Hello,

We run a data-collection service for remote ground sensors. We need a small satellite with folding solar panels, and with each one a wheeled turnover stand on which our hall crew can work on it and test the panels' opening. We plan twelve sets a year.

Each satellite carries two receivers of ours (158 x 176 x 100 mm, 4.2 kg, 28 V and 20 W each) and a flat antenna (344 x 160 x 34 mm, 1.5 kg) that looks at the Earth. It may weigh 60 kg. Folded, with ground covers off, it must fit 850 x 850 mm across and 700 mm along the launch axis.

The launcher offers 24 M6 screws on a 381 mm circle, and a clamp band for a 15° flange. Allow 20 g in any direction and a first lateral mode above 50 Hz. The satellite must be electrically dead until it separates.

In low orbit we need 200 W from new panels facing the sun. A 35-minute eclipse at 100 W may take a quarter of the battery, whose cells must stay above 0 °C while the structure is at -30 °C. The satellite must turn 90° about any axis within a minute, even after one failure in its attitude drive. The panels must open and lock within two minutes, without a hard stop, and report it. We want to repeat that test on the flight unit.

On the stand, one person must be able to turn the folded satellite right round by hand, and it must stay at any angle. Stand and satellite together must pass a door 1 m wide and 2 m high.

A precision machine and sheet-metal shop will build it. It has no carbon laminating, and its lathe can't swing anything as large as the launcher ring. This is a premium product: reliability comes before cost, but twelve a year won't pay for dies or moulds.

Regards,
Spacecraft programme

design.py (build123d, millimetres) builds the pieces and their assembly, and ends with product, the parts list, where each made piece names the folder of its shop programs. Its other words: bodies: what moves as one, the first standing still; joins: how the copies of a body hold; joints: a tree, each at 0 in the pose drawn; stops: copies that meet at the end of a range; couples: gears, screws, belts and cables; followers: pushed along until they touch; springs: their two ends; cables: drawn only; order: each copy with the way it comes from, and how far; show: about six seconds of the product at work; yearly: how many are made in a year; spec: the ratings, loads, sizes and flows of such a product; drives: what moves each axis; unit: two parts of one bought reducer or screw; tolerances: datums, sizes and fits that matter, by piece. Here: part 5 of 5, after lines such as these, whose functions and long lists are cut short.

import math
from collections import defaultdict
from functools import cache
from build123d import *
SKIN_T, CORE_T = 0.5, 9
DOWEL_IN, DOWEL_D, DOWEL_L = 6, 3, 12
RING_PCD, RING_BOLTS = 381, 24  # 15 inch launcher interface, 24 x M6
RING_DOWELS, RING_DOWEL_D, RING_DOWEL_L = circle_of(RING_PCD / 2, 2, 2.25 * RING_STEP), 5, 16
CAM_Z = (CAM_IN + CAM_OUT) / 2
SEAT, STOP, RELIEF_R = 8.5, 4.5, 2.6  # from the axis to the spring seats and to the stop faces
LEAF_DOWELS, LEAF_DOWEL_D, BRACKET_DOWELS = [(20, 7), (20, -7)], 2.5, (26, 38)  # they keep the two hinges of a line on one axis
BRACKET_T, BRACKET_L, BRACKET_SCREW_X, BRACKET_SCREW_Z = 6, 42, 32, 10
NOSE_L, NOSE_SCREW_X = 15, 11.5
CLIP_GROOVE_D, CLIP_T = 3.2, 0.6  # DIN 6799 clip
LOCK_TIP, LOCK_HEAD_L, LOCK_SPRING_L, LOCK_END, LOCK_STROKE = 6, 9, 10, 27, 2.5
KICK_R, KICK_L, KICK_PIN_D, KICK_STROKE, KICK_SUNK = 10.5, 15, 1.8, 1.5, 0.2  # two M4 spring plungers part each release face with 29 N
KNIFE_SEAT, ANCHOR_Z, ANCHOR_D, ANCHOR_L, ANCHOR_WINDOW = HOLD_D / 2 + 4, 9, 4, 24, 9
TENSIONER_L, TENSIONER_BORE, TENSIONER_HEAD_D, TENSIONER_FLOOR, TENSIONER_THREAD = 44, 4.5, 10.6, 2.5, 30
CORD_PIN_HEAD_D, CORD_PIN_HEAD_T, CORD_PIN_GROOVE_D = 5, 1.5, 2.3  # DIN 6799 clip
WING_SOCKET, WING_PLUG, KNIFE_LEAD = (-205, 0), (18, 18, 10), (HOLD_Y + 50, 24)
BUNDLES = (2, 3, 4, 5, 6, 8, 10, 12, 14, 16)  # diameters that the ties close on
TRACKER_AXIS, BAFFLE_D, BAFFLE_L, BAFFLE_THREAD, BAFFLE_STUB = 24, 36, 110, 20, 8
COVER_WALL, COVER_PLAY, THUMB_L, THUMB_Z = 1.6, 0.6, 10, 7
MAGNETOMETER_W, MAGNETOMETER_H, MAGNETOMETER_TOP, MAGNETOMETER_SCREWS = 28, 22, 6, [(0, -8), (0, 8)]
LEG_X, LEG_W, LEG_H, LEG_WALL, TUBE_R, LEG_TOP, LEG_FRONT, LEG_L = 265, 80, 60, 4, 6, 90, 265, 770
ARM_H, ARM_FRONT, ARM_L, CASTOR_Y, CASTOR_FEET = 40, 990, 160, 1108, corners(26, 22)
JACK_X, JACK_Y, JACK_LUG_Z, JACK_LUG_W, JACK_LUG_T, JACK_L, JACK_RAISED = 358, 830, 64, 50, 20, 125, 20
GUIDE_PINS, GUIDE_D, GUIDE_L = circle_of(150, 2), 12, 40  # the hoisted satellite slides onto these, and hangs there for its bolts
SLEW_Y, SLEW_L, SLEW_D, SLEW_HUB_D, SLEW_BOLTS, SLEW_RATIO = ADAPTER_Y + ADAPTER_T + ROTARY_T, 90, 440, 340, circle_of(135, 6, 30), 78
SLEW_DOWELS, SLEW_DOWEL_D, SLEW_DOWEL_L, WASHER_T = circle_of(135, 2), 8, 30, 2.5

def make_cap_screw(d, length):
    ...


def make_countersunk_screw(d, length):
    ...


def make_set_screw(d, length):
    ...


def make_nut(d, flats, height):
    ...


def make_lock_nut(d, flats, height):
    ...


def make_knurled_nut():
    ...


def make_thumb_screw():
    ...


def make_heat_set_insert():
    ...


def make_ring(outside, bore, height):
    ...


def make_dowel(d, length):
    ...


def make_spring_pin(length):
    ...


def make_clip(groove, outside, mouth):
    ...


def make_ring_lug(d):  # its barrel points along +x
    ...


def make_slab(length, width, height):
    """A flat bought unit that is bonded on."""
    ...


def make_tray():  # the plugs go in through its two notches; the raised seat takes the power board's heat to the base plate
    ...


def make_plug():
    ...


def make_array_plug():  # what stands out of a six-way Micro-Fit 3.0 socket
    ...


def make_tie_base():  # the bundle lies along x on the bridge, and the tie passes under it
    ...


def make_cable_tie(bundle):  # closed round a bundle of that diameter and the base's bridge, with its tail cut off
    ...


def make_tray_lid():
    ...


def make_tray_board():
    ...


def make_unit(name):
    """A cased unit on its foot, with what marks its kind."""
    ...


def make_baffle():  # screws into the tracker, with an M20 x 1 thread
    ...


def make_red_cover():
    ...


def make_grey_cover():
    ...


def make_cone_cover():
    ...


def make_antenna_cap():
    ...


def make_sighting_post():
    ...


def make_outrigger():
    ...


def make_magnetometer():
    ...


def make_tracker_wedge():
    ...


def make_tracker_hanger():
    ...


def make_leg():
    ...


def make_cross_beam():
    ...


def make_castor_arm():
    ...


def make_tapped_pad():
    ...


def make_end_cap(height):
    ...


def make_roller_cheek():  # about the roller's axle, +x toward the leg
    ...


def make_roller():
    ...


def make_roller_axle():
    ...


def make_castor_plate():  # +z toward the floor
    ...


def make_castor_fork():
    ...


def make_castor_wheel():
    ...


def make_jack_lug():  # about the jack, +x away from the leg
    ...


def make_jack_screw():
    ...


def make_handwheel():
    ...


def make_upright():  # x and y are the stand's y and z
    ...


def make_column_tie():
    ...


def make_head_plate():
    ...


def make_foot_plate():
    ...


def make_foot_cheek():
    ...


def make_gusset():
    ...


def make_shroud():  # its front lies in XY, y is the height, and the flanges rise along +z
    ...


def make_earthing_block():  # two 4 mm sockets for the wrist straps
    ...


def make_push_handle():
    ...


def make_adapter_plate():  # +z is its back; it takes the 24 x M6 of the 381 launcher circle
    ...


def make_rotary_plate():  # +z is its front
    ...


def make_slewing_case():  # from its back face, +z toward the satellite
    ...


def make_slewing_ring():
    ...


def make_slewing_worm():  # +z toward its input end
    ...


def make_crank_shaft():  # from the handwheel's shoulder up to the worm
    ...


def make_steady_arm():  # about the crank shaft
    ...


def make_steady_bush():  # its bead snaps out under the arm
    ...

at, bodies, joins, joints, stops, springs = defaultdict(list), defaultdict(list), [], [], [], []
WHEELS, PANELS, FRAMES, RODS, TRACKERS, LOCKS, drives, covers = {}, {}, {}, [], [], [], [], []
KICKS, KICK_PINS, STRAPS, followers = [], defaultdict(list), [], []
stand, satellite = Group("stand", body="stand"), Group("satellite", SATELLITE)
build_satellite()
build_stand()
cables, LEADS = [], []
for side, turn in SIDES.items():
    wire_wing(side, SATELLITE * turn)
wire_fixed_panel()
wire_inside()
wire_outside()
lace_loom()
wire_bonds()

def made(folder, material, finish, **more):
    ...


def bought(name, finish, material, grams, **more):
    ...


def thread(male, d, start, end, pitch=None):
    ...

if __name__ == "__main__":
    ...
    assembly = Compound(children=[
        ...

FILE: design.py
        *[place * make_tray() for place in at["Tray"]],  # Tray
        *[place * make_tray_lid() for place in at["Tray lid"]],  # Tray lid
        *[place * make_tray_board() for place in at["Power board"]],  # Power board
        *[place * make_tray_board() for place in at["Actuator board"]],  # Actuator board
        *[place * make_tray_board() for place in at["Computer board"]],  # Computer board
        *[place * make_unit("Payload receiver") for place in at["Payload receiver"]],  # Payload receiver
        *[place * make_unit("Radio") for place in at["Radio"]],  # Radio
        *[place * make_unit("Gyro") for place in at["Gyro"]],  # Gyro
        *[place * make_unit("Navigation receiver") for place in at["Navigation receiver"]],  # Navigation receiver
        *[place * make_unit("Separation switch") for place in at["Separation switch"]],  # Separation switch
        *[place * make_unit("Navigation antenna") for place in at["Navigation antenna"]],  # Navigation antenna
        *[place * make_unit("Payload antenna") for place in at["Payload antenna"]],  # Payload antenna
        *[place * make_unit("Sun sensor") for place in at["Sun sensor"]],  # Sun sensor
        *[place * make_unit("Wing socket") for place in at["Wing socket"]],  # Wing socket
        *[place * make_unit("Umbilical socket") for place in at["Umbilical socket"]],  # Umbilical socket
        *[place * make_unit("Safing socket") for place in at["Safing socket"]],  # Safing socket
        *[place * make_unit("Star tracker") for place in at["Star tracker"]],  # Star tracker
        *[place * make_unit("Helix antenna") for place in at["Helix antenna"]],  # Helix antenna
        *[place * make_unit("Command antenna") for place in at["Command antenna"]],  # Command antenna
        *[place * make_unit("Whip antenna") for place in at["Whip antenna"]],  # Whip antenna
        *[place * make_slab(8, 5, 2) for place in at["Thermistor"]],  # Thermistor
        *[place * make_slab(*WING_PLUG) for place in at["Wing plug"]],  # Wing plug
        *[place * make_slab(*WING_PLUG) for place in at["Umbilical plug"]],  # Umbilical plug
        *[place * make_plug() for place in at["Plug"]],  # Plug
        *[place * make_array_plug() for place in at["Array plug"]],  # Array plug
        *[place * make_tie_base() for place in at["Tie base"]],  # Tie base
        *[place * make_cable_tie(2) for place in at["Cable tie 2"]],  # Cable tie 2
        *[place * make_cable_tie(3) for place in at["Cable tie 3"]],  # Cable tie 3
        *[place * make_cable_tie(4) for place in at["Cable tie 4"]],  # Cable tie 4
        *[place * make_cable_tie(5) for place in at["Cable tie 5"]],  # Cable tie 5
        *[place * make_cable_tie(6) for place in at["Cable tie 6"]],  # Cable tie 6
        *[place * make_cable_tie(8) for place in at["Cable tie 8"]],  # Cable tie 8
        *[place * make_cable_tie(10) for place in at["Cable tie 10"]],  # Cable tie 10
        *[place * make_cable_tie(12) for place in at["Cable tie 12"]],  # Cable tie 12
        *[place * make_cable_tie(14) for place in at["Cable tie 14"]],  # Cable tie 14
        *[place * make_cable_tie(16) for place in at["Cable tie 16"]],  # Cable tie 16
        *[place * make_slab(28, 14, 21) for place in at["Safing plug"]],  # Safing plug
        *[place * make_magnetometer() for place in at["Magnetometer"]],  # Magnetometer
        *[place * make_baffle() for place in at["Baffle"]],  # Baffle
        *[place * make_red_cover() for place in at["Red cover"]],  # Red cover
        *[place * make_grey_cover() for place in at["Grey cover"]],  # Grey cover
        *[place * make_cone_cover() for place in at["Cone cover"]],  # Cone cover
        *[place * make_antenna_cap() for place in at["Antenna cap"]],  # Antenna cap
        *[place * make_sighting_post() for place in at["Sighting post"]],  # Sighting post
        *[place * make_outrigger() for place in at["Outrigger"]],  # Outrigger
        *[place * make_tracker_hanger() for place in at["Tracker hanger"]],  # Tracker hanger
        *[place * make_tracker_wedge() for place in at["Tracker wedge"]],  # Tracker wedge
        *[place * make_leg() for place in at["Leg"]],  # Leg
        *[place * make_cross_beam() for place in at["Cross beam"]],  # Cross beam
        *[place * make_castor_arm() for place in at["Castor arm"]],  # Castor arm
        *[place * make_roller_cheek() for place in at["Roller cheek"]],  # Roller cheek
        *[place * make_push_handle() for place in at["Push handle"]],  # Push handle
        *[place * make_steady_arm() for place in at["Steady arm"]],  # Steady arm
        *[place * make_head_plate() for place in at["Head plate"]],  # Head plate
        *[place * make_tapped_pad() for place in at["Tapped pad"]],  # Tapped pad
        *[place * make_end_cap(LEG_H) for place in at["Leg cap"]],  # Leg cap
        *[place * make_end_cap(ARM_H) for place in at["Arm cap"]],  # Arm cap
        *[place * make_jack_lug() for place in at["Jack lug"]],  # Jack lug
        *[place * make_jack_screw() for place in at["Jack screw"]],  # Jack screw
        *[place * make_upright() for place in at["Upright"]],  # Upright
        *[place * make_column_tie() for place in at["Column tie"]],  # Column tie
        *[place * make_foot_plate() for place in at["Foot plate"]],  # Foot plate
        *[place * make_foot_cheek() for place in at["Foot cheek"]],  # Foot cheek
        *[place * make_gusset() for place in at["Gusset"]],  # Gusset
        *[place * make_shroud() for place in at["Shroud"]],  # Shroud
        *[place * make_earthing_block() for place in at["Earthing block"]],  # Earthing block
        *[place * make_adapter_plate() for place in at["Adapter plate"]],  # Adapter plate
        *[place * make_rotary_plate() for place in at["Rotary plate"]],  # Rotary plate
        *[place * make_crank_shaft() for place in at["Crank shaft"]],  # Crank shaft
        *[place * make_steady_bush() for place in at["Steady bush"]],  # Steady bush
        *[place * make_roller() for place in at["Roller"]],  # Roller
        *[place * make_roller_axle() for place in at["Roller axle"]],  # Roller axle
        *[place * make_castor_plate() for place in at["Castor plate"]],  # Castor plate
        *[place * make_castor_fork() for place in at["Castor fork"]],  # Castor fork
        *[place * make_castor_wheel() for place in at["Castor wheel"]],  # Castor wheel
        *[place * make_handwheel() for place in at["Handwheel"]],  # Handwheel
        *[place * make_slewing_case() for place in at["Slewing case"]],  # Slewing case
        *[place * make_slewing_ring() for place in at["Slewing ring"]],  # Slewing ring
        *[place * make_slewing_worm() for place in at["Slewing worm"]],  # Slewing worm
        *[place * make_countersunk_screw(3, 6) for place in at["Countersunk screw M3x6"]],  # Countersunk screw M3x6
        *[place * make_countersunk_screw(3, 10) for place in at["Countersunk screw M3x10"]],  # Countersunk screw M3x10
        *[place * make_countersunk_screw(4, 8) for place in at["Countersunk screw M4x8"]],  # Countersunk screw M4x8
        *[place * make_set_screw(4, 16) for place in at["Stop screw"]],  # Stop screw
        *[place * make_set_screw(3, 4) for place in at["Trim screw"]],  # Trim screw
        *[place * make_nut(2, 4, 1.6) for place in at["Nut M2"]],  # Nut M2
        *[place * make_knurled_nut() for place in at["Knurled nut M2"]],  # Knurled nut M2
        *[place * make_nut(4, 7, 2) for place in at["Thin nut M4"]],  # Thin nut M4
        *[place * make_nut(6, 10, 3) for place in at["Thin nut M6"]],  # Thin nut M6
        *[place * make_nut(8, 13, 4) for place in at["Thin nut M8"]],  # Thin nut M8
        *[place * make_lock_nut(12, 18, 14.4) for place in at["Lock nut M12"]],  # Lock nut M12
        *[place * make_ring(24, 13, WASHER_T) for place in at["Washer M12"]],  # Washer M12
        *[place * make_thumb_screw() for place in at["Thumb screw"]],  # Thumb screw
        *[place * make_heat_set_insert() for place in at["Insert M3x4"]],  # Insert M3x4
        *[place * make_clip(CLIP_GROOVE_D, 7, 2.7) for place in at["Clip"]],  # Clip
        *[place * make_clip(CORD_PIN_GROOVE_D, 6, 1.9) for place in at["Cord pin clip"]],  # Cord pin clip
        *[place * make_ring_lug(3) for place in at["Ring lug M3"]],  # Ring lug M3
        *[place * make_ring_lug(4) for place in at["Ring lug M4"]],  # Ring lug M4
        *[place * make_dowel(LEAF_DOWEL_D, DOWEL_L) for place in at["Dowel 2.5x12"]],  # Dowel 2.5x12
        *[place * make_dowel(DOWEL_D, DOWEL_L) for place in at["Dowel 3x12"]],  # Dowel 3x12
        *[place * make_dowel(ANCHOR_D, ANCHOR_L) for place in at["Dowel 4x24"]],  # Dowel 4x24
        *[place * make_dowel(RING_DOWEL_D, RING_DOWEL_L) for place in at["Dowel 5x16"]],  # Dowel 5x16
        *[place * make_dowel(SLEW_DOWEL_D, SLEW_DOWEL_L) for place in at["Dowel 8x30"]],  # Dowel 8x30
        *[place * make_dowel(GUIDE_D, GUIDE_L) for place in at["Guide pin"]],  # Guide pin
        *[place * make_spring_pin(28) for place in at["Spring pin 4x28"]],  # Spring pin 4x28
        *[place * make_spring_pin(22) for place in at["Spring pin 4x22"]],  # Spring pin 4x22
        *[place * make_cap_screw(2.5, 5) for place in at["Screw M2.5x5"]],  # Screw M2.5x5
        *[place * make_cap_screw(2.5, 6) for place in at["Screw M2.5x6"]],  # Screw M2.5x6
        *[place * make_cap_screw(2.5, 16) for place in at["Screw M2.5x16"]],  # Screw M2.5x16
        *[place * make_cap_screw(3, 6) for place in at["Screw M3x6"]],  # Screw M3x6
        *[place * make_cap_screw(3, 8) for place in at["Screw M3x8"]],  # Screw M3x8
        *[place * make_cap_screw(3, 10) for place in at["Screw M3x10"]],  # Screw M3x10
        *[place * make_cap_screw(3, 12) for place in at["Screw M3x12"]],  # Screw M3x12
        *[place * make_cap_screw(4, 10) for place in at["Screw M4x10"]],  # Screw M4x10
        *[place * make_cap_screw(4, 12) for place in at["Screw M4x12"]],  # Screw M4x12
        *[place * make_cap_screw(4, 16) for place in at["Screw M4x16"]],  # Screw M4x16
        *[place * make_cap_screw(4, 20) for place in at["Screw M4x20"]],  # Screw M4x20
        *[place * make_cap_screw(4, 80) for place in at["Screw M4x80"]],  # Screw M4x80
        *[place * make_cap_screw(5, 10) for place in at["Screw M5x10"]],  # Screw M5x10
        *[place * make_cap_screw(5, 25) for place in at["Screw M5x25"]],  # Screw M5x25
        *[place * make_cap_screw(6, 10) for place in at["Screw M6x10"]],  # Screw M6x10
        *[place * make_cap_screw(6, 20) for place in at["Screw M6x20"]],  # Screw M6x20
        *[place * make_cap_screw(10, 20) for place in at["Screw M10x20"]],  # Screw M10x20
        *[place * make_cap_screw(10, 25) for place in at["Screw M10x25"]],  # Screw M10x25
        *[place * make_cap_screw(10, 30) for place in at["Screw M10x30"]],  # Screw M10x30
        *[place * make_cap_screw(10, 35) for place in at["Screw M10x35"]],  # Screw M10x35
        *[place * make_cap_screw(12, 25) for place in at["Screw M12x25"]],  # Screw M12x25
        *[place * make_cap_screw(12, 35) for place in at["Screw M12x35"]],  # Screw M12x35
        *[place * make_cap_screw(12, 100) for place in at["Screw M12x100"]],  # Screw M12x100
    ])


def fold(side, root, mid):
    return {f"{side} root": root, f"{side} mid": mid}


product = {
    "name": "Microsatellite with folding solar wings, on its turnover stand",
    "yearly": 12,
    "pieces": {
        "Base plate": made("base_plate", "aluminium 6061-T6", "aluminium"),
        "Deck": made("deck", "aluminium 6061-T6", "aluminium"),
        "Front frame": made("front_frame", "aluminium 6061-T6", "aluminium"),
        "Longeron": made("longeron", "aluminium 6061-T6", "aluminium"),
        "Separation ring": made("separation_ring", "aluminium 7075-T6", "aluminium"),
        "Side skin": made("side_skin", "aluminium 6061-T6", "aluminium"),
        "Side core": bought("aluminium honeycomb core 5056, 4.76 cell, 9 thick, with film adhesive", "aluminium", "aluminium honeycomb", 195),
        "Roof skin": made("roof_skin", "aluminium 6061-T6", "#e4e7e8 paint"),
        "Roof core": bought("aluminium honeycomb core 5056, 4.76 cell, 9 thick, with film adhesive", "aluminium", "aluminium honeycomb", 220),
        "Floor skin": made("floor_skin", "aluminium 6061-T6", "#e4e7e8 paint"),
        "Floor core": bought("aluminium honeycomb core 5056, 4.76 cell, 9 thick, with film adhesive", "aluminium", "aluminium honeycomb", 220),
        "Through insert": made("through_insert", "aluminium 6061-T6", "aluminium"),
        "Tapped insert": made("tapped_insert", "aluminium 6061-T6", "aluminium", threads=[thread(False, 4, (0, 0, 0), (0, 0, CORE_T))]),
        "Cable bush": made("cable_bush", "phenolic laminate", "#7a5a30 plastic"),
        "Wing face skin": made("wing_face_skin", "aluminium 6061-T6", "aluminium"),
        "Wing film": bought("black polyimide film, 0.1 thick with its adhesive", "#0d0d10 plastic", "polyimide", 25),
        "Fixed face skin": made("fixed_face_skin", "aluminium 6061-T6", "aluminium"),
        "Fixed film": bought("black polyimide film, 0.1 thick with its adhesive", "#191b1b plastic", "polyimide", 25),
        "Fixed back skin": made("fixed_back_skin", "aluminium 6061-T6", "#0d0d10 paint"),
        "Inner back skin": made("inner_back_skin", "aluminium 6061-T6", "#0d0d10 paint"),
        "Inner core": bought("aluminium honeycomb core 5056, 4.76 cell, 9 thick, with film adhesive", "#0d0d10 paint", "aluminium honeycomb", 170),
        "Outer back skin": made("outer_back_skin", "aluminium 6061-T6", "#0d0d10 paint"),
        "Outer core": bought("aluminium honeycomb core 5056, 4.76 cell, 9 thick, with film adhesive", "#0d0d10 paint", "aluminium honeycomb", 170),
        "Fixed core": bought("aluminium honeycomb core 5056, 4.76 cell, 9 thick, with film adhesive", "#0d0d10 paint", "aluminium honeycomb", 170),
        "Hinge block": made("hinge_block", "aluminium 6061-T6", "aluminium"),
        "Panel spacer": made("panel_spacer", "phenolic laminate", "#7a5a30 plastic"),
        "Cells 80x40x8": bought("solar cell string, 8 GaAs cells 80 x 40 with cover glass, 19.2 V 0.51 A", "#0a0c20 paint", "glass", 34.6),
        "Silver 80x40x8": bought("solar cell string, 8 GaAs cells 80 x 40 with cover glass, 19.2 V 0.51 A", "#dfe2e4 paint", "silver", 2.0),
        "Cells 60x40x8": bought("solar cell string, 8 GaAs cells 60 x 40 with cover glass, 19.2 V 0.38 A", "#0a0c20 paint", "glass", 25.9),
        "Silver 60x40x8": bought("solar cell string, 8 GaAs cells 60 x 40 with cover glass, 19.2 V 0.38 A", "#dfe2e4 paint", "silver", 1.6),
        "Cells 40x30x4": bought("solar cell string, 4 GaAs cells 40 x 30 with cover glass, 9.6 V 0.19 A", "#0a0c20 paint", "glass", 6.5),
        "Silver 40x30x4": bought("solar cell string, 4 GaAs cells 40 x 30 with cover glass, 9.6 V 0.19 A", "#dfe2e4 paint", "silver", 1.0),
        "Cells 60x40x1": bought("solar cell string, 1 GaAs cells 60 x 40 with cover glass, 2.4 V 0.38 A", "#0a0c20 paint", "glass", 3.2),
        "Silver 60x40x1": bought("solar cell string, 1 GaAs cells 60 x 40 with cover glass, 2.4 V 0.38 A", "#dfe2e4 paint", "silver", 1.2),
        "Cells 60x40x2": bought("solar cell string, 2 GaAs cells 60 x 40 with cover glass, 4.8 V 0.38 A", "#0a0c20 paint", "glass", 6.5),
        "Silver 60x40x2": bought("solar cell string, 2 GaAs cells 60 x 40 with cover glass, 4.8 V 0.38 A", "#dfe2e4 paint", "silver", 1.3),
        "Cells 60x40x3": bought("solar cell string, 3 GaAs cells 60 x 40 with cover glass, 7.2 V 0.38 A", "#0a0c20 paint", "glass", 9.7),
        "Silver 60x40x3": bought("solar cell string, 3 GaAs cells 60 x 40 with cover glass, 7.2 V 0.38 A", "#dfe2e4 paint", "silver", 1.4),
        "Cells 60x40x4": bought("solar cell string, 4 GaAs cells 60 x 40 with cover glass, 9.6 V 0.38 A", "#0a0c20 paint", "glass", 13.0),
        "Silver 60x40x4": bought("solar cell string, 4 GaAs cells 60 x 40 with cover glass, 9.6 V 0.38 A", "#dfe2e4 paint", "silver", 1.4),
        "Cells 60x40x5": bought("solar cell string, 5 GaAs cells 60 x 40 with cover glass, 12.0 V 0.38 A", "#0a0c20 paint", "glass", 16.2),
        "Silver 60x40x5": bought("solar cell string, 5 GaAs cells 60 x 40 with cover glass, 12.0 V 0.38 A", "#dfe2e4 paint", "silver", 1.4),
        "Blocking diode": bought("planar blocking diode 100 V 2 A, on an insulating carrier", "#dfe2e4 paint", "silicon", 0.4),
        "Wing potting": bought("low-outgassing silicone adhesive, white", "#f0f0ee plastic", "silicone", 2.5),
        "Fixed potting": bought("low-outgassing silicone adhesive, white", "#f0f0ee plastic", "silicone", 1.3),
        "Face sun sensor": bought("sun sensor, two axes, 5 V 0.05 W", "#3c4642 paint", "aluminium", 8),
        "Root bracket": made("root_bracket", "aluminium 7075-T6", "aluminium", threads=[thread(False, 4, (NOSE_SCREW_X, -SEAT - BRACKET_T, z), (NOSE_SCREW_X, -STOP - 1, z)) for z in (-CAM_Z, CAM_Z)]),
        "Root leaf": made("root_leaf", "aluminium 7075-T6", "aluminium"),
        "Cam leaf": made("cam_leaf", "aluminium 7075-T6", "aluminium"),
        "Lock leaf": made("lock_leaf", "aluminium 7075-T6", "aluminium"),
        "Hinge pin": made("hinge_pin", "stainless steel 420", "stainless steel"),
        "Hinge bush": made("hinge_bush", "phosphor bronze", "bronze"),
        "Thrust washer": bought("PTFE thrust washer 4.2 x 9 x 0.5", "white plastic", "PTFE", 0.05),
        "Spring arbor": made("spring_arbor", "PTFE", "black plastic"),
        "Root spring": made("root_spring", "stainless spring steel 301", "blackened steel"),
        "Mid spring": made("mid_spring", "stainless spring steel 301", "blackened steel"),
        "Lock pin": made("lock_pin", "stainless steel 420", "stainless steel"),
        "Lock spring": made("lock_spring", "stainless spring steel 301", "stainless steel"),
        "Open switch": bought("plunger switch M4, 28 V 0.1 A", "black plastic", "stainless steel", 2, threads=[thread(True, 4, (0, 0, 0), (0, 0, -9))]),
        "Damper case": bought("rotary vane damper with lever, sealed for vacuum, 3 N m s a radian, 270 degrees", "aluminium", "aluminium", 15),
        "Damper rotor": bought("rotary vane damper with lever, sealed for vacuum, 3 N m s a radian, 270 degrees", "stainless steel", "stainless steel", 12),
        "Damper post": bought("spacer sleeve 5 x 2.7 x 8", "stainless steel", "stainless steel", 0.9),
        "Inner bush": made("inner_bush", "aluminium 7075-T6", "aluminium"),
        "Kick case": bought("spring plunger M4 x 15, stroke 1.5, 5 to 16 N", "stainless steel", "stainless steel", 0.9, threads=[thread(True, 4, (0, 0, 0), (0, 0, -KICK_L))]),
        "Kick pin": bought("spring plunger M4 x 15, stroke 1.5, 5 to 16 N", "stainless steel", "stainless steel", 0.1),
        "Outer bush": made("outer_bush", "aluminium 7075-T6", "#74767a paint"),
        "Tensioner": made("tensioner", "stainless steel 303", "stainless steel", threads=[thread(True, 8, (0, 0, TENSIONER_THREAD - TENSIONER_L), (0, 0, -TENSIONER_L))]),
        "Cord pin": made("cord_pin", "stainless steel 420", "stainless steel"),
        "Disc spring": bought("disc spring DIN 2093, 18 x 8.2 x 1, 1.5 high", "stainless steel", "stainless steel", 1.5),
        "Hold-down base": made("hold_down_base", "aluminium 7075-T6", "#74767a paint"),
        "Edge stop": made("edge_stop", "acetal (POM)", "white plastic"),
        "Hot knife": bought("thermal knife, sprung ceramic blade heater 28 V 15 W", "stainless steel", "stainless steel", 8, threads=[thread(True, 6, (0, 0, 0), (0, 0, -12))]),
        "Wheel housing": made("wheel_housing", "aluminium 6061-T6", "aluminium"),
        "Wheel cover": made("wheel_cover", "aluminium 6061-T6", "aluminium"),
        "Wheel spindle": made("wheel_spindle", "stainless steel 303", "stainless steel"),
        "Stator carrier": made("stator_carrier", "aluminium 6061-T6", "aluminium"),
        "Wheel hub": made("wheel_hub", "stainless steel 303", "stainless steel"),
        "Flywheel": made("flywheel", "stainless steel 430", "stainless steel"),
        "Bearing spacer": made("bearing_spacer", "stainless steel 303", "stainless steel"),
        "Preload collar": made("preload_collar", "stainless steel 303", "stainless steel"),
        "Preload spring": bought("crest-to-crest wave spring 12 x 8.5, free 4.3 long, 20 N/mm: 30 N as fitted", "stainless steel", "stainless steel", 0.3),
        "Wheel gap filler": bought("two-part thermal gap filler, low outgassing, 3 W a metre and kelvin", "#8fb0c8 plastic", "silicone", 1.9),
        "Wheel board": made("wheel_board", "FR4", "green plastic"),
        "Wheel stator": bought("frameless outer-rotor motor 72 x 12 with Hall sensors, 28 V 44 W, 0.031 N m/A, 1.2 ohm", "copper", "steel", 140),
        "Magnet ring": bought("frameless outer-rotor motor 72 x 12 with Hall sensors, 28 V 44 W, 0.031 N m/A, 1.2 ohm", "steel", "steel", 58),
        "Bearing inner ring": {"bought": "BEARING 608"},  # hybrid, shielded, with vacuum grease
        "Bearing outer ring": {"bought": "BEARING 608"},
        "Upright mount": made("upright_mount", "aluminium 5052-H32", "aluminium"),
        "Skew mount": made("skew_mount", "aluminium 5052-H32", "aluminium"),
        "Upright gusset": made("upright_gusset", "aluminium 5052-H32", "aluminium"),
        "Skew gusset": made("skew_gusset", "aluminium 5052-H32", "aluminium"),
        "Magnetic rod": bought("magnetic torque rod 6 A m2, 28 V 1.5 W", "#b06a28 paint", "copper", 260),
        "Rod saddle": made("rod_saddle", "aluminium 6061-T6", "aluminium"),
        "Battery block": made("battery_block", "aluminium 6061-T6", "aluminium"),
        "Battery cell": bought("lithium-ion cell 18650 in a steel can, 3.6 V 3.3 Ah", "#3f7a5a plastic", "steel", 47),
        "Series strap": made("series_strap", "steel DC01", "nickel"),
        "End strap": made("end_strap", "steel DC01", "nickel"),
        "Battery insulator": made("battery_insulator", "phenolic laminate", "#7a5a30 plastic"),
        "Battery lid": made("battery_lid", "phenolic laminate", "#7a5a30 plastic"),
        "Battery protection": bought("8S lithium-ion protection module with balancer and thermistor, 33.6 V 15 A", "#20304a plastic", "FR4", 50),
        "Battery heater": bought("polyimide foil heater 28 V 8 W with thermostat and thermal fuse", "#c8801e plastic", "polyimide", 5),
        "Battery foot": made("battery_foot", "phenolic laminate", "#7a5a30 plastic"),
        "Battery mat": bought("multi-layer insulation, 10 layers of aluminised polyimide, cut to size", "#c9a23c plastic", "polyimide", 8),
        "Battery blanket": bought("multi-layer insulation, 10 layers of aluminised polyimide, sewn to a hood", "#c9a23c plastic", "polyimide", 30),
        "Gap filler": bought("two-part thermal gap filler, low outgassing, 3 W a metre and kelvin", "#8fb0c8 plastic", "silicone", 4.5),
        "Tray": made("tray", "aluminium 6061-T6", "black paint"),
        "Tray lid": made("tray_lid", "aluminium 6061-T6", "black paint"),
        "Power board": made("power_board", "FR4", "green plastic"),
        "Actuator board": made("actuator_board", "FR4", "green plastic"),
        "Computer board": made("computer_board", "FR4", "green plastic"),
        "Payload receiver": bought("data collection payload, 28 V 20 W", "#b9a25a paint", "aluminium", 4200),
        "Radio": bought("S-band transceiver, 28 V 10 W", "#b9a25a paint", "aluminium", 380),
        "Gyro": bought("MEMS gyro, three axes, 5 V 1.5 W", "#d2691e paint", "aluminium", 90),
        "Navigation receiver": bought("GNSS receiver for low orbit, with antenna bias and RS-485, 5 V 1.3 W", "#b9a25a paint", "aluminium", 70),
        "Separation switch": bought("separation switch with long plunger, 28 V 15 A", "black plastic", "aluminium", 45),
        "Navigation antenna": bought("GNSS antenna with radome", "#f4f4f4 paint", "aluminium", 220),
        "Payload antenna": bought("flat array antenna", "#d7e2de paint", "aluminium", 1500),
        "Sun sensor": bought("sun sensor, two axes, 5 V 0.05 W", "#8f938c paint", "aluminium", 25),
        "Wing socket": bought("keyed wing connector, 9 ways, 28 V 10 A", "aluminium", "aluminium", 12),
        "Umbilical socket": bought("keyed umbilical connector, 9 ways, 34 V 5 A", "aluminium", "aluminium", 12),
        "Safing socket": bought("safing connector, 9 ways, 28 V 20 A", "aluminium", "aluminium", 15),
        "Star tracker": bought("star tracker, 5 V 1 W", "#c9cbbd paint", "aluminium", 190, threads=[thread(False, BAFFLE_THREAD, (-22, 0, TRACKER_AXIS), (-12, 0, TRACKER_AXIS), 1)]),
        "Helix antenna": bought("helix antenna in a radome tube", "#b9bfbb paint", "aluminium", 160),
        "Command antenna": bought("conical helix antenna, canted", "#ececec paint", "aluminium", 130),
        "Whip antenna": bought("UHF whip antenna, two blades", "#55585a paint", "aluminium", 35),
        "Thermistor": bought("thermistor, 10 kilohm", "#17181a plastic", "epoxy", 0.2),
        "Wing plug": bought("keyed wing connector, 9 ways, 28 V 10 A", "aluminium", "aluminium", 6),
        "Umbilical plug": bought("keyed umbilical connector, 9 ways, 34 V 5 A", "aluminium", "aluminium", 6),
        "Plug": bought("keyed plug", "black plastic", "PA6", 0.6),
        "Array plug": bought("keyed plug, Micro-Fit 3.0 with latch, 6 ways, 5 A a contact", "black plastic", "PA6", 1),
        "Tie base": bought("cable tie base 16 x 10, anodised, for bonding", "aluminium", "aluminium", 0.7),
        **{f"Cable tie {d}": bought("cable tie 2.5 x 100, ETFE, low outgassing, 80 N", "#4aa3b5 plastic", "ETFE", 0.3) for d in BUNDLES},
        "Safing plug": bought("safing connector, 9 ways, 28 V 20 A", "#b81f2a plastic", "PA6", 12),
        "Magnetometer": bought("fluxgate magnetometer, 5 V 0.3 W", "#77777a paint", "aluminium", 40, threads=[thread(False, 3, (x, y, 0), (x, y, -7)) for x, y in MAGNETOMETER_SCREWS]),
        "Baffle": made("baffle", "aluminium 6061-T6", "black paint", threads=[thread(True, BAFFLE_THREAD, (0, 0, -2), (0, 0, -BAFFLE_STUB), 1)]),
        "Red cover": made("red_cover", "PA12", "#b8101e plastic"),
        "Grey cover": made("grey_cover", "PA12", "#8b9a9b plastic"),
        "Cone cover": made("cone_cover", "PA12", "#7c1420 plastic"),
        "Antenna cap": made("antenna_cap", "PA12", "#d62a45 plastic"),
        "Sighting post": made("sighting_post", "aluminium 6061-T6", "#f4f4f4 paint", threads=[thread(True, 4, (0, 0, -1.5), (0, 0, -8))]),
        "Outrigger": made("outrigger", "aluminium 6061-T6", "#f4f4f4 paint"),
        "Tracker hanger": made("tracker_hanger", "aluminium 6061-T6", "#9aa5a4 paint"),
        "Tracker wedge": made("tracker_wedge", "aluminium 6061-T6", "aluminium"),
        "Leg": made("leg", "mild steel S235", "#e4e7e8 paint"),
        "Cross beam": made("cross_beam", "mild steel S235", "#e4e7e8 paint"),
        "Castor arm": made("castor_arm", "mild steel S235", "#e4e7e8 paint"),
        "Roller cheek": made("roller_cheek", "mild steel S235", "#e4e7e8 paint"),
        "Push handle": made("push_handle", "mild steel S235", "#e4e7e8 paint"),
        "Steady arm": made("steady_arm", "mild steel S235", "#e4e7e8 paint"),
        "Head plate": made("head_plate", "mild steel S235", "#e4e7e8 paint"),
        "Tapped pad": made("tapped_pad", "mild steel S235", "steel"),
        "Leg cap": made("leg_cap", "mild steel S235", "#e4e7e8 paint"),
        "Arm cap": made("arm_cap", "mild steel S235", "#e4e7e8 paint"),
        "Jack lug": made("jack_lug", "mild steel S235", "#e4e7e8 paint", threads=[thread(False, 20, (0, 0, 0), (0, 0, JACK_LUG_T))]),
        "Jack screw": made("jack_screw", "steel C45", "blackened steel", threads=[thread(True, 20, (0, 0, 0), (0, 0, JACK_L))]),
        "Upright": made("upright", "mild steel S235", "#8d9796 paint"),
        "Column tie": made("column_tie", "mild steel S235", "#8d9796 paint"),
        "Foot plate": made("foot_plate", "mild steel S235", "#8d9796 paint"),
        "Foot cheek": made("foot_cheek", "mild steel S235", "#8d9796 paint"),
        "Gusset": made("gusset", "mild steel S235", "#8d9796 paint"),
        "Shroud": made("shroud", "steel DC01", "#ccd5d6 paint"),
        "Earthing block": bought("earth bonding point for wrist straps, two 4 mm sockets", "nickel", "brass", 45),
        "Adapter plate": made("adapter_plate", "aluminium 6061-T6", "#a9aaad paint"),
        "Rotary plate": made("rotary_plate", "aluminium 6061-T6", "#a9aaad paint"),
        "Crank shaft": made("crank_shaft", "stainless steel 303", "stainless steel"),
        "Steady bush": made("steady_bush", "acetal (POM)", "white plastic"),
        "Roller": bought("polyurethane load roller 80 x 66 with ball bearings", "#5a2430 plastic", "polyurethane", 800),
        "Roller axle": bought("polyurethane load roller 80 x 66 with ball bearings", "steel", "steel", 110),
        "Castor plate": bought("swivel castor 65, 90 high", "zinc steel", "steel", 180),
        "Castor fork": bought("swivel castor 65, 90 high", "zinc steel", "steel", 170),
        "Castor wheel": bought("swivel castor 65, 90 high", "#5a2430 plastic", "polyurethane", 130),

        "Handwheel": bought("spoked handwheel DIN 950, 160, with handle", "chrome", "cast iron", 600),
        "Slewing case": bought("slewing drive, self-locking worm gearbox 78:1", "#8d9796 paint", "cast iron", 24000, threads=[thread(False, 12, (x, y, 0), (x, y, 20)) for x, y in SLEW_BOLTS]),
        "Slewing ring": bought("slewing drive, self-locking worm gearbox 78:1", "steel", "steel", 20000, threads=[thread(False, 12, (x, y, SLEW_L), (x, y, SLEW_L - 22)) for x, y in SLEW_BOLTS]),
        "Slewing worm": bought("slewing drive, self-locking worm gearbox 78:1", "steel", "steel", 3700),
        "Countersunk screw M3x6": {"bought": "ISO10642 M3x6"},
        "Countersunk screw M3x10": {"bought": "ISO10642 M3x10"},
        "Countersunk screw M4x8": {"bought": "ISO10642 M4x8"},
        "Stop screw": {"bought": "ISO4026 M4x16"},
        "Trim screw": {"bought": "ISO4026 M3x4"},
        "Nut M2": {"bought": "ISO4032 M2", "finish": "stainless steel"},  # the satellite's nuts are stainless: zinc sublimes in vacuum
        "Knurled nut M2": {"bought": "DIN466 M2", "finish": "stainless steel"},
        "Thin nut M4": {"bought": "ISO4035 M4", "finish": "stainless steel"},
        "Thin nut M6": {"bought": "ISO4035 M6", "finish": "stainless steel"},
        "Thin nut M8": {"bought": "ISO4035 M8", "finish": "stainless steel"},
        "Lock nut M12": {"bought": "ISO7040 M12"},
        "Washer M12": {"bought": "ISO7089 M12"},
        "Thumb screw": bought("knurled thumb screw DIN 653, M3 x 10", "stainless steel", "stainless steel", 2.7, threads=[thread(True, 3, (0, 0, 0), (0, 0, -THUMB_L))]),
        "Insert M3x4": {"bought": "INSERT M3x4"},
        "Clip": {"bought": "DIN6799 3.2"},
        "Cord pin clip": {"bought": "DIN6799 2.3"},
        "Ring lug M3": bought("crimp ring lug DIN 46234, M3, tinned", "nickel", "copper", 0.3),
        "Ring lug M4": bought("crimp ring lug DIN 46234, M4, tinned", "nickel", "copper", 0.4),
        "Dowel 2.5x12": {"bought": "ISO2338 2.5x12"},
        "Dowel 3x12": {"bought": "ISO2338 3x12"},
        "Dowel 4x24": {"bought": "ISO2338 4x24"},
        "Dowel 5x16": {"bought": "ISO2338 5x16"},
        "Dowel 8x30": {"bought": "ISO2338 8x30"},
        "Guide pin": {"bought": "ISO2338 12x40"},
        "Spring pin 4x28": bought("slotted spring pin ISO 8752, 4 x 28", "blackened steel", "spring steel", 1.7),
        "Spring pin 4x22": bought("slotted spring pin ISO 8752, 4 x 22", "blackened steel", "spring steel", 1.3),
        "Screw M2.5x5": {"bought": "ISO4762 M2.5x5", "finish": "stainless steel"},
        "Screw M2.5x6": {"bought": "ISO4762 M2.5x6", "finish": "stainless steel"},
        "Screw M2.5x16": {"bought": "ISO4762 M2.5x16", "finish": "stainless steel"},
        "Screw M3x6": {"bought": "ISO4762 M3x6", "finish": "stainless steel"},
        "Screw M3x8": {"bought": "ISO4762 M3x8", "finish": "stainless steel"},
        "Screw M3x10": {"bought": "ISO4762 M3x10", "finish": "stainless steel"},
        "Screw M3x12": {"bought": "ISO4762 M3x12", "finish": "stainless steel"},
        "Screw M4x10": {"bought": "ISO4762 M4x10", "finish": "stainless steel"},
        "Screw M4x12": {"bought": "ISO4762 M4x12", "finish": "stainless steel"},
        "Screw M4x16": {"bought": "ISO4762 M4x16", "finish": "stainless steel"},
        "Screw M4x20": {"bought": "ISO4762 M4x20", "finish": "stainless steel"},
        "Screw M4x80": {"bought": "ISO4762 M4x80", "finish": "stainless steel"},
        "Screw M5x10": {"bought": "ISO4762 M5x10", "finish": "stainless steel"},
        "Screw M5x25": {"bought": "ISO4762 M5x25", "finish": "stainless steel"},
        "Screw M6x10": {"bought": "ISO4762 M6x10", "finish": "stainless steel"},
        "Screw M6x20": {"bought": "ISO4762 M6x20", "finish": "stainless steel"},
        "Screw M10x20": {"bought": "ISO4762 M10x20", "finish": "blackened steel"},
        "Screw M10x25": {"bought": "ISO4762 M10x25", "finish": "blackened steel"},
        "Screw M10x30": {"bought": "ISO4762 M10x30", "finish": "stainless steel"},
        "Screw M10x35": {"bought": "ISO4762 M10x35", "finish": "blackened steel"},
        "Screw M12x25": {"bought": "ISO4762 M12x25", "finish": "blackened steel"},
        "Screw M12x35": {"bought": "ISO4762 M12x35", "finish": "stainless steel"},
        "Screw M12x100": {"bought": "ISO4762 M12x100", "finish": "blackened steel"},
    },
    "bodies": {"stand": bodies["stand"]} | bodies,
    "joins": joins,  # an insert or hinge block is bonded to the core and both skins, and listed with one of them
    "joints": joints + LOCKS + KICKS,
    "followers": followers,
    "stops": stops,
    "springs": springs,
    "couples": [{"follows": "crank", "drive": "roll", "ratio": SLEW_RATIO, "between": ["Slewing worm-1", "Slewing ring-1"], "unit": True}],
    "drives": drives,
    "cables": cables,
    "order": stand.steps,
    "tolerances": {  # a hinge line is set true on a bar and clamped; a finishing reamer then runs through each half and its seat
        "together": [["Hinge block", leaf] for leaf in ("Root leaf", "Cam leaf", "Lock leaf")] + [["Front frame", "Root bracket"]],
    },
    "show": [
        {"move": {lock["name"]: LOCK_STROKE for lock in LOCKS}, "seconds": 0.2},
        {"move": fold("left", 0, 180) | fold("right", 0, 180), "seconds": 1},
        {"move": fold("left", 90, 180) | fold("right", 90, 180), "seconds": 1},
        {"move": {name: 1440 for name in WHEELS} | {"roll": 20}, "seconds": 1.2},  # it rolls only while the wings are folded
        {"move": {name: 0 for name in WHEELS} | {"roll": 0}, "seconds": 1.2},
        {"move": fold("left", 0, 0) | fold("right", 0, 0), "seconds": 2},
        {"move": {lock["name"]: 0 for lock in LOCKS}, "seconds": 0.2},
    ],
    "spec": {"grams": 222000, "volts": 28, "hot": {"Battery heater-1": 25}, "mates": [["Separation ring-1", f"PCD {RING_PCD}"]]},  # mass estimated: 44 kg of satellite without its cables, and 178 kg of stand
}
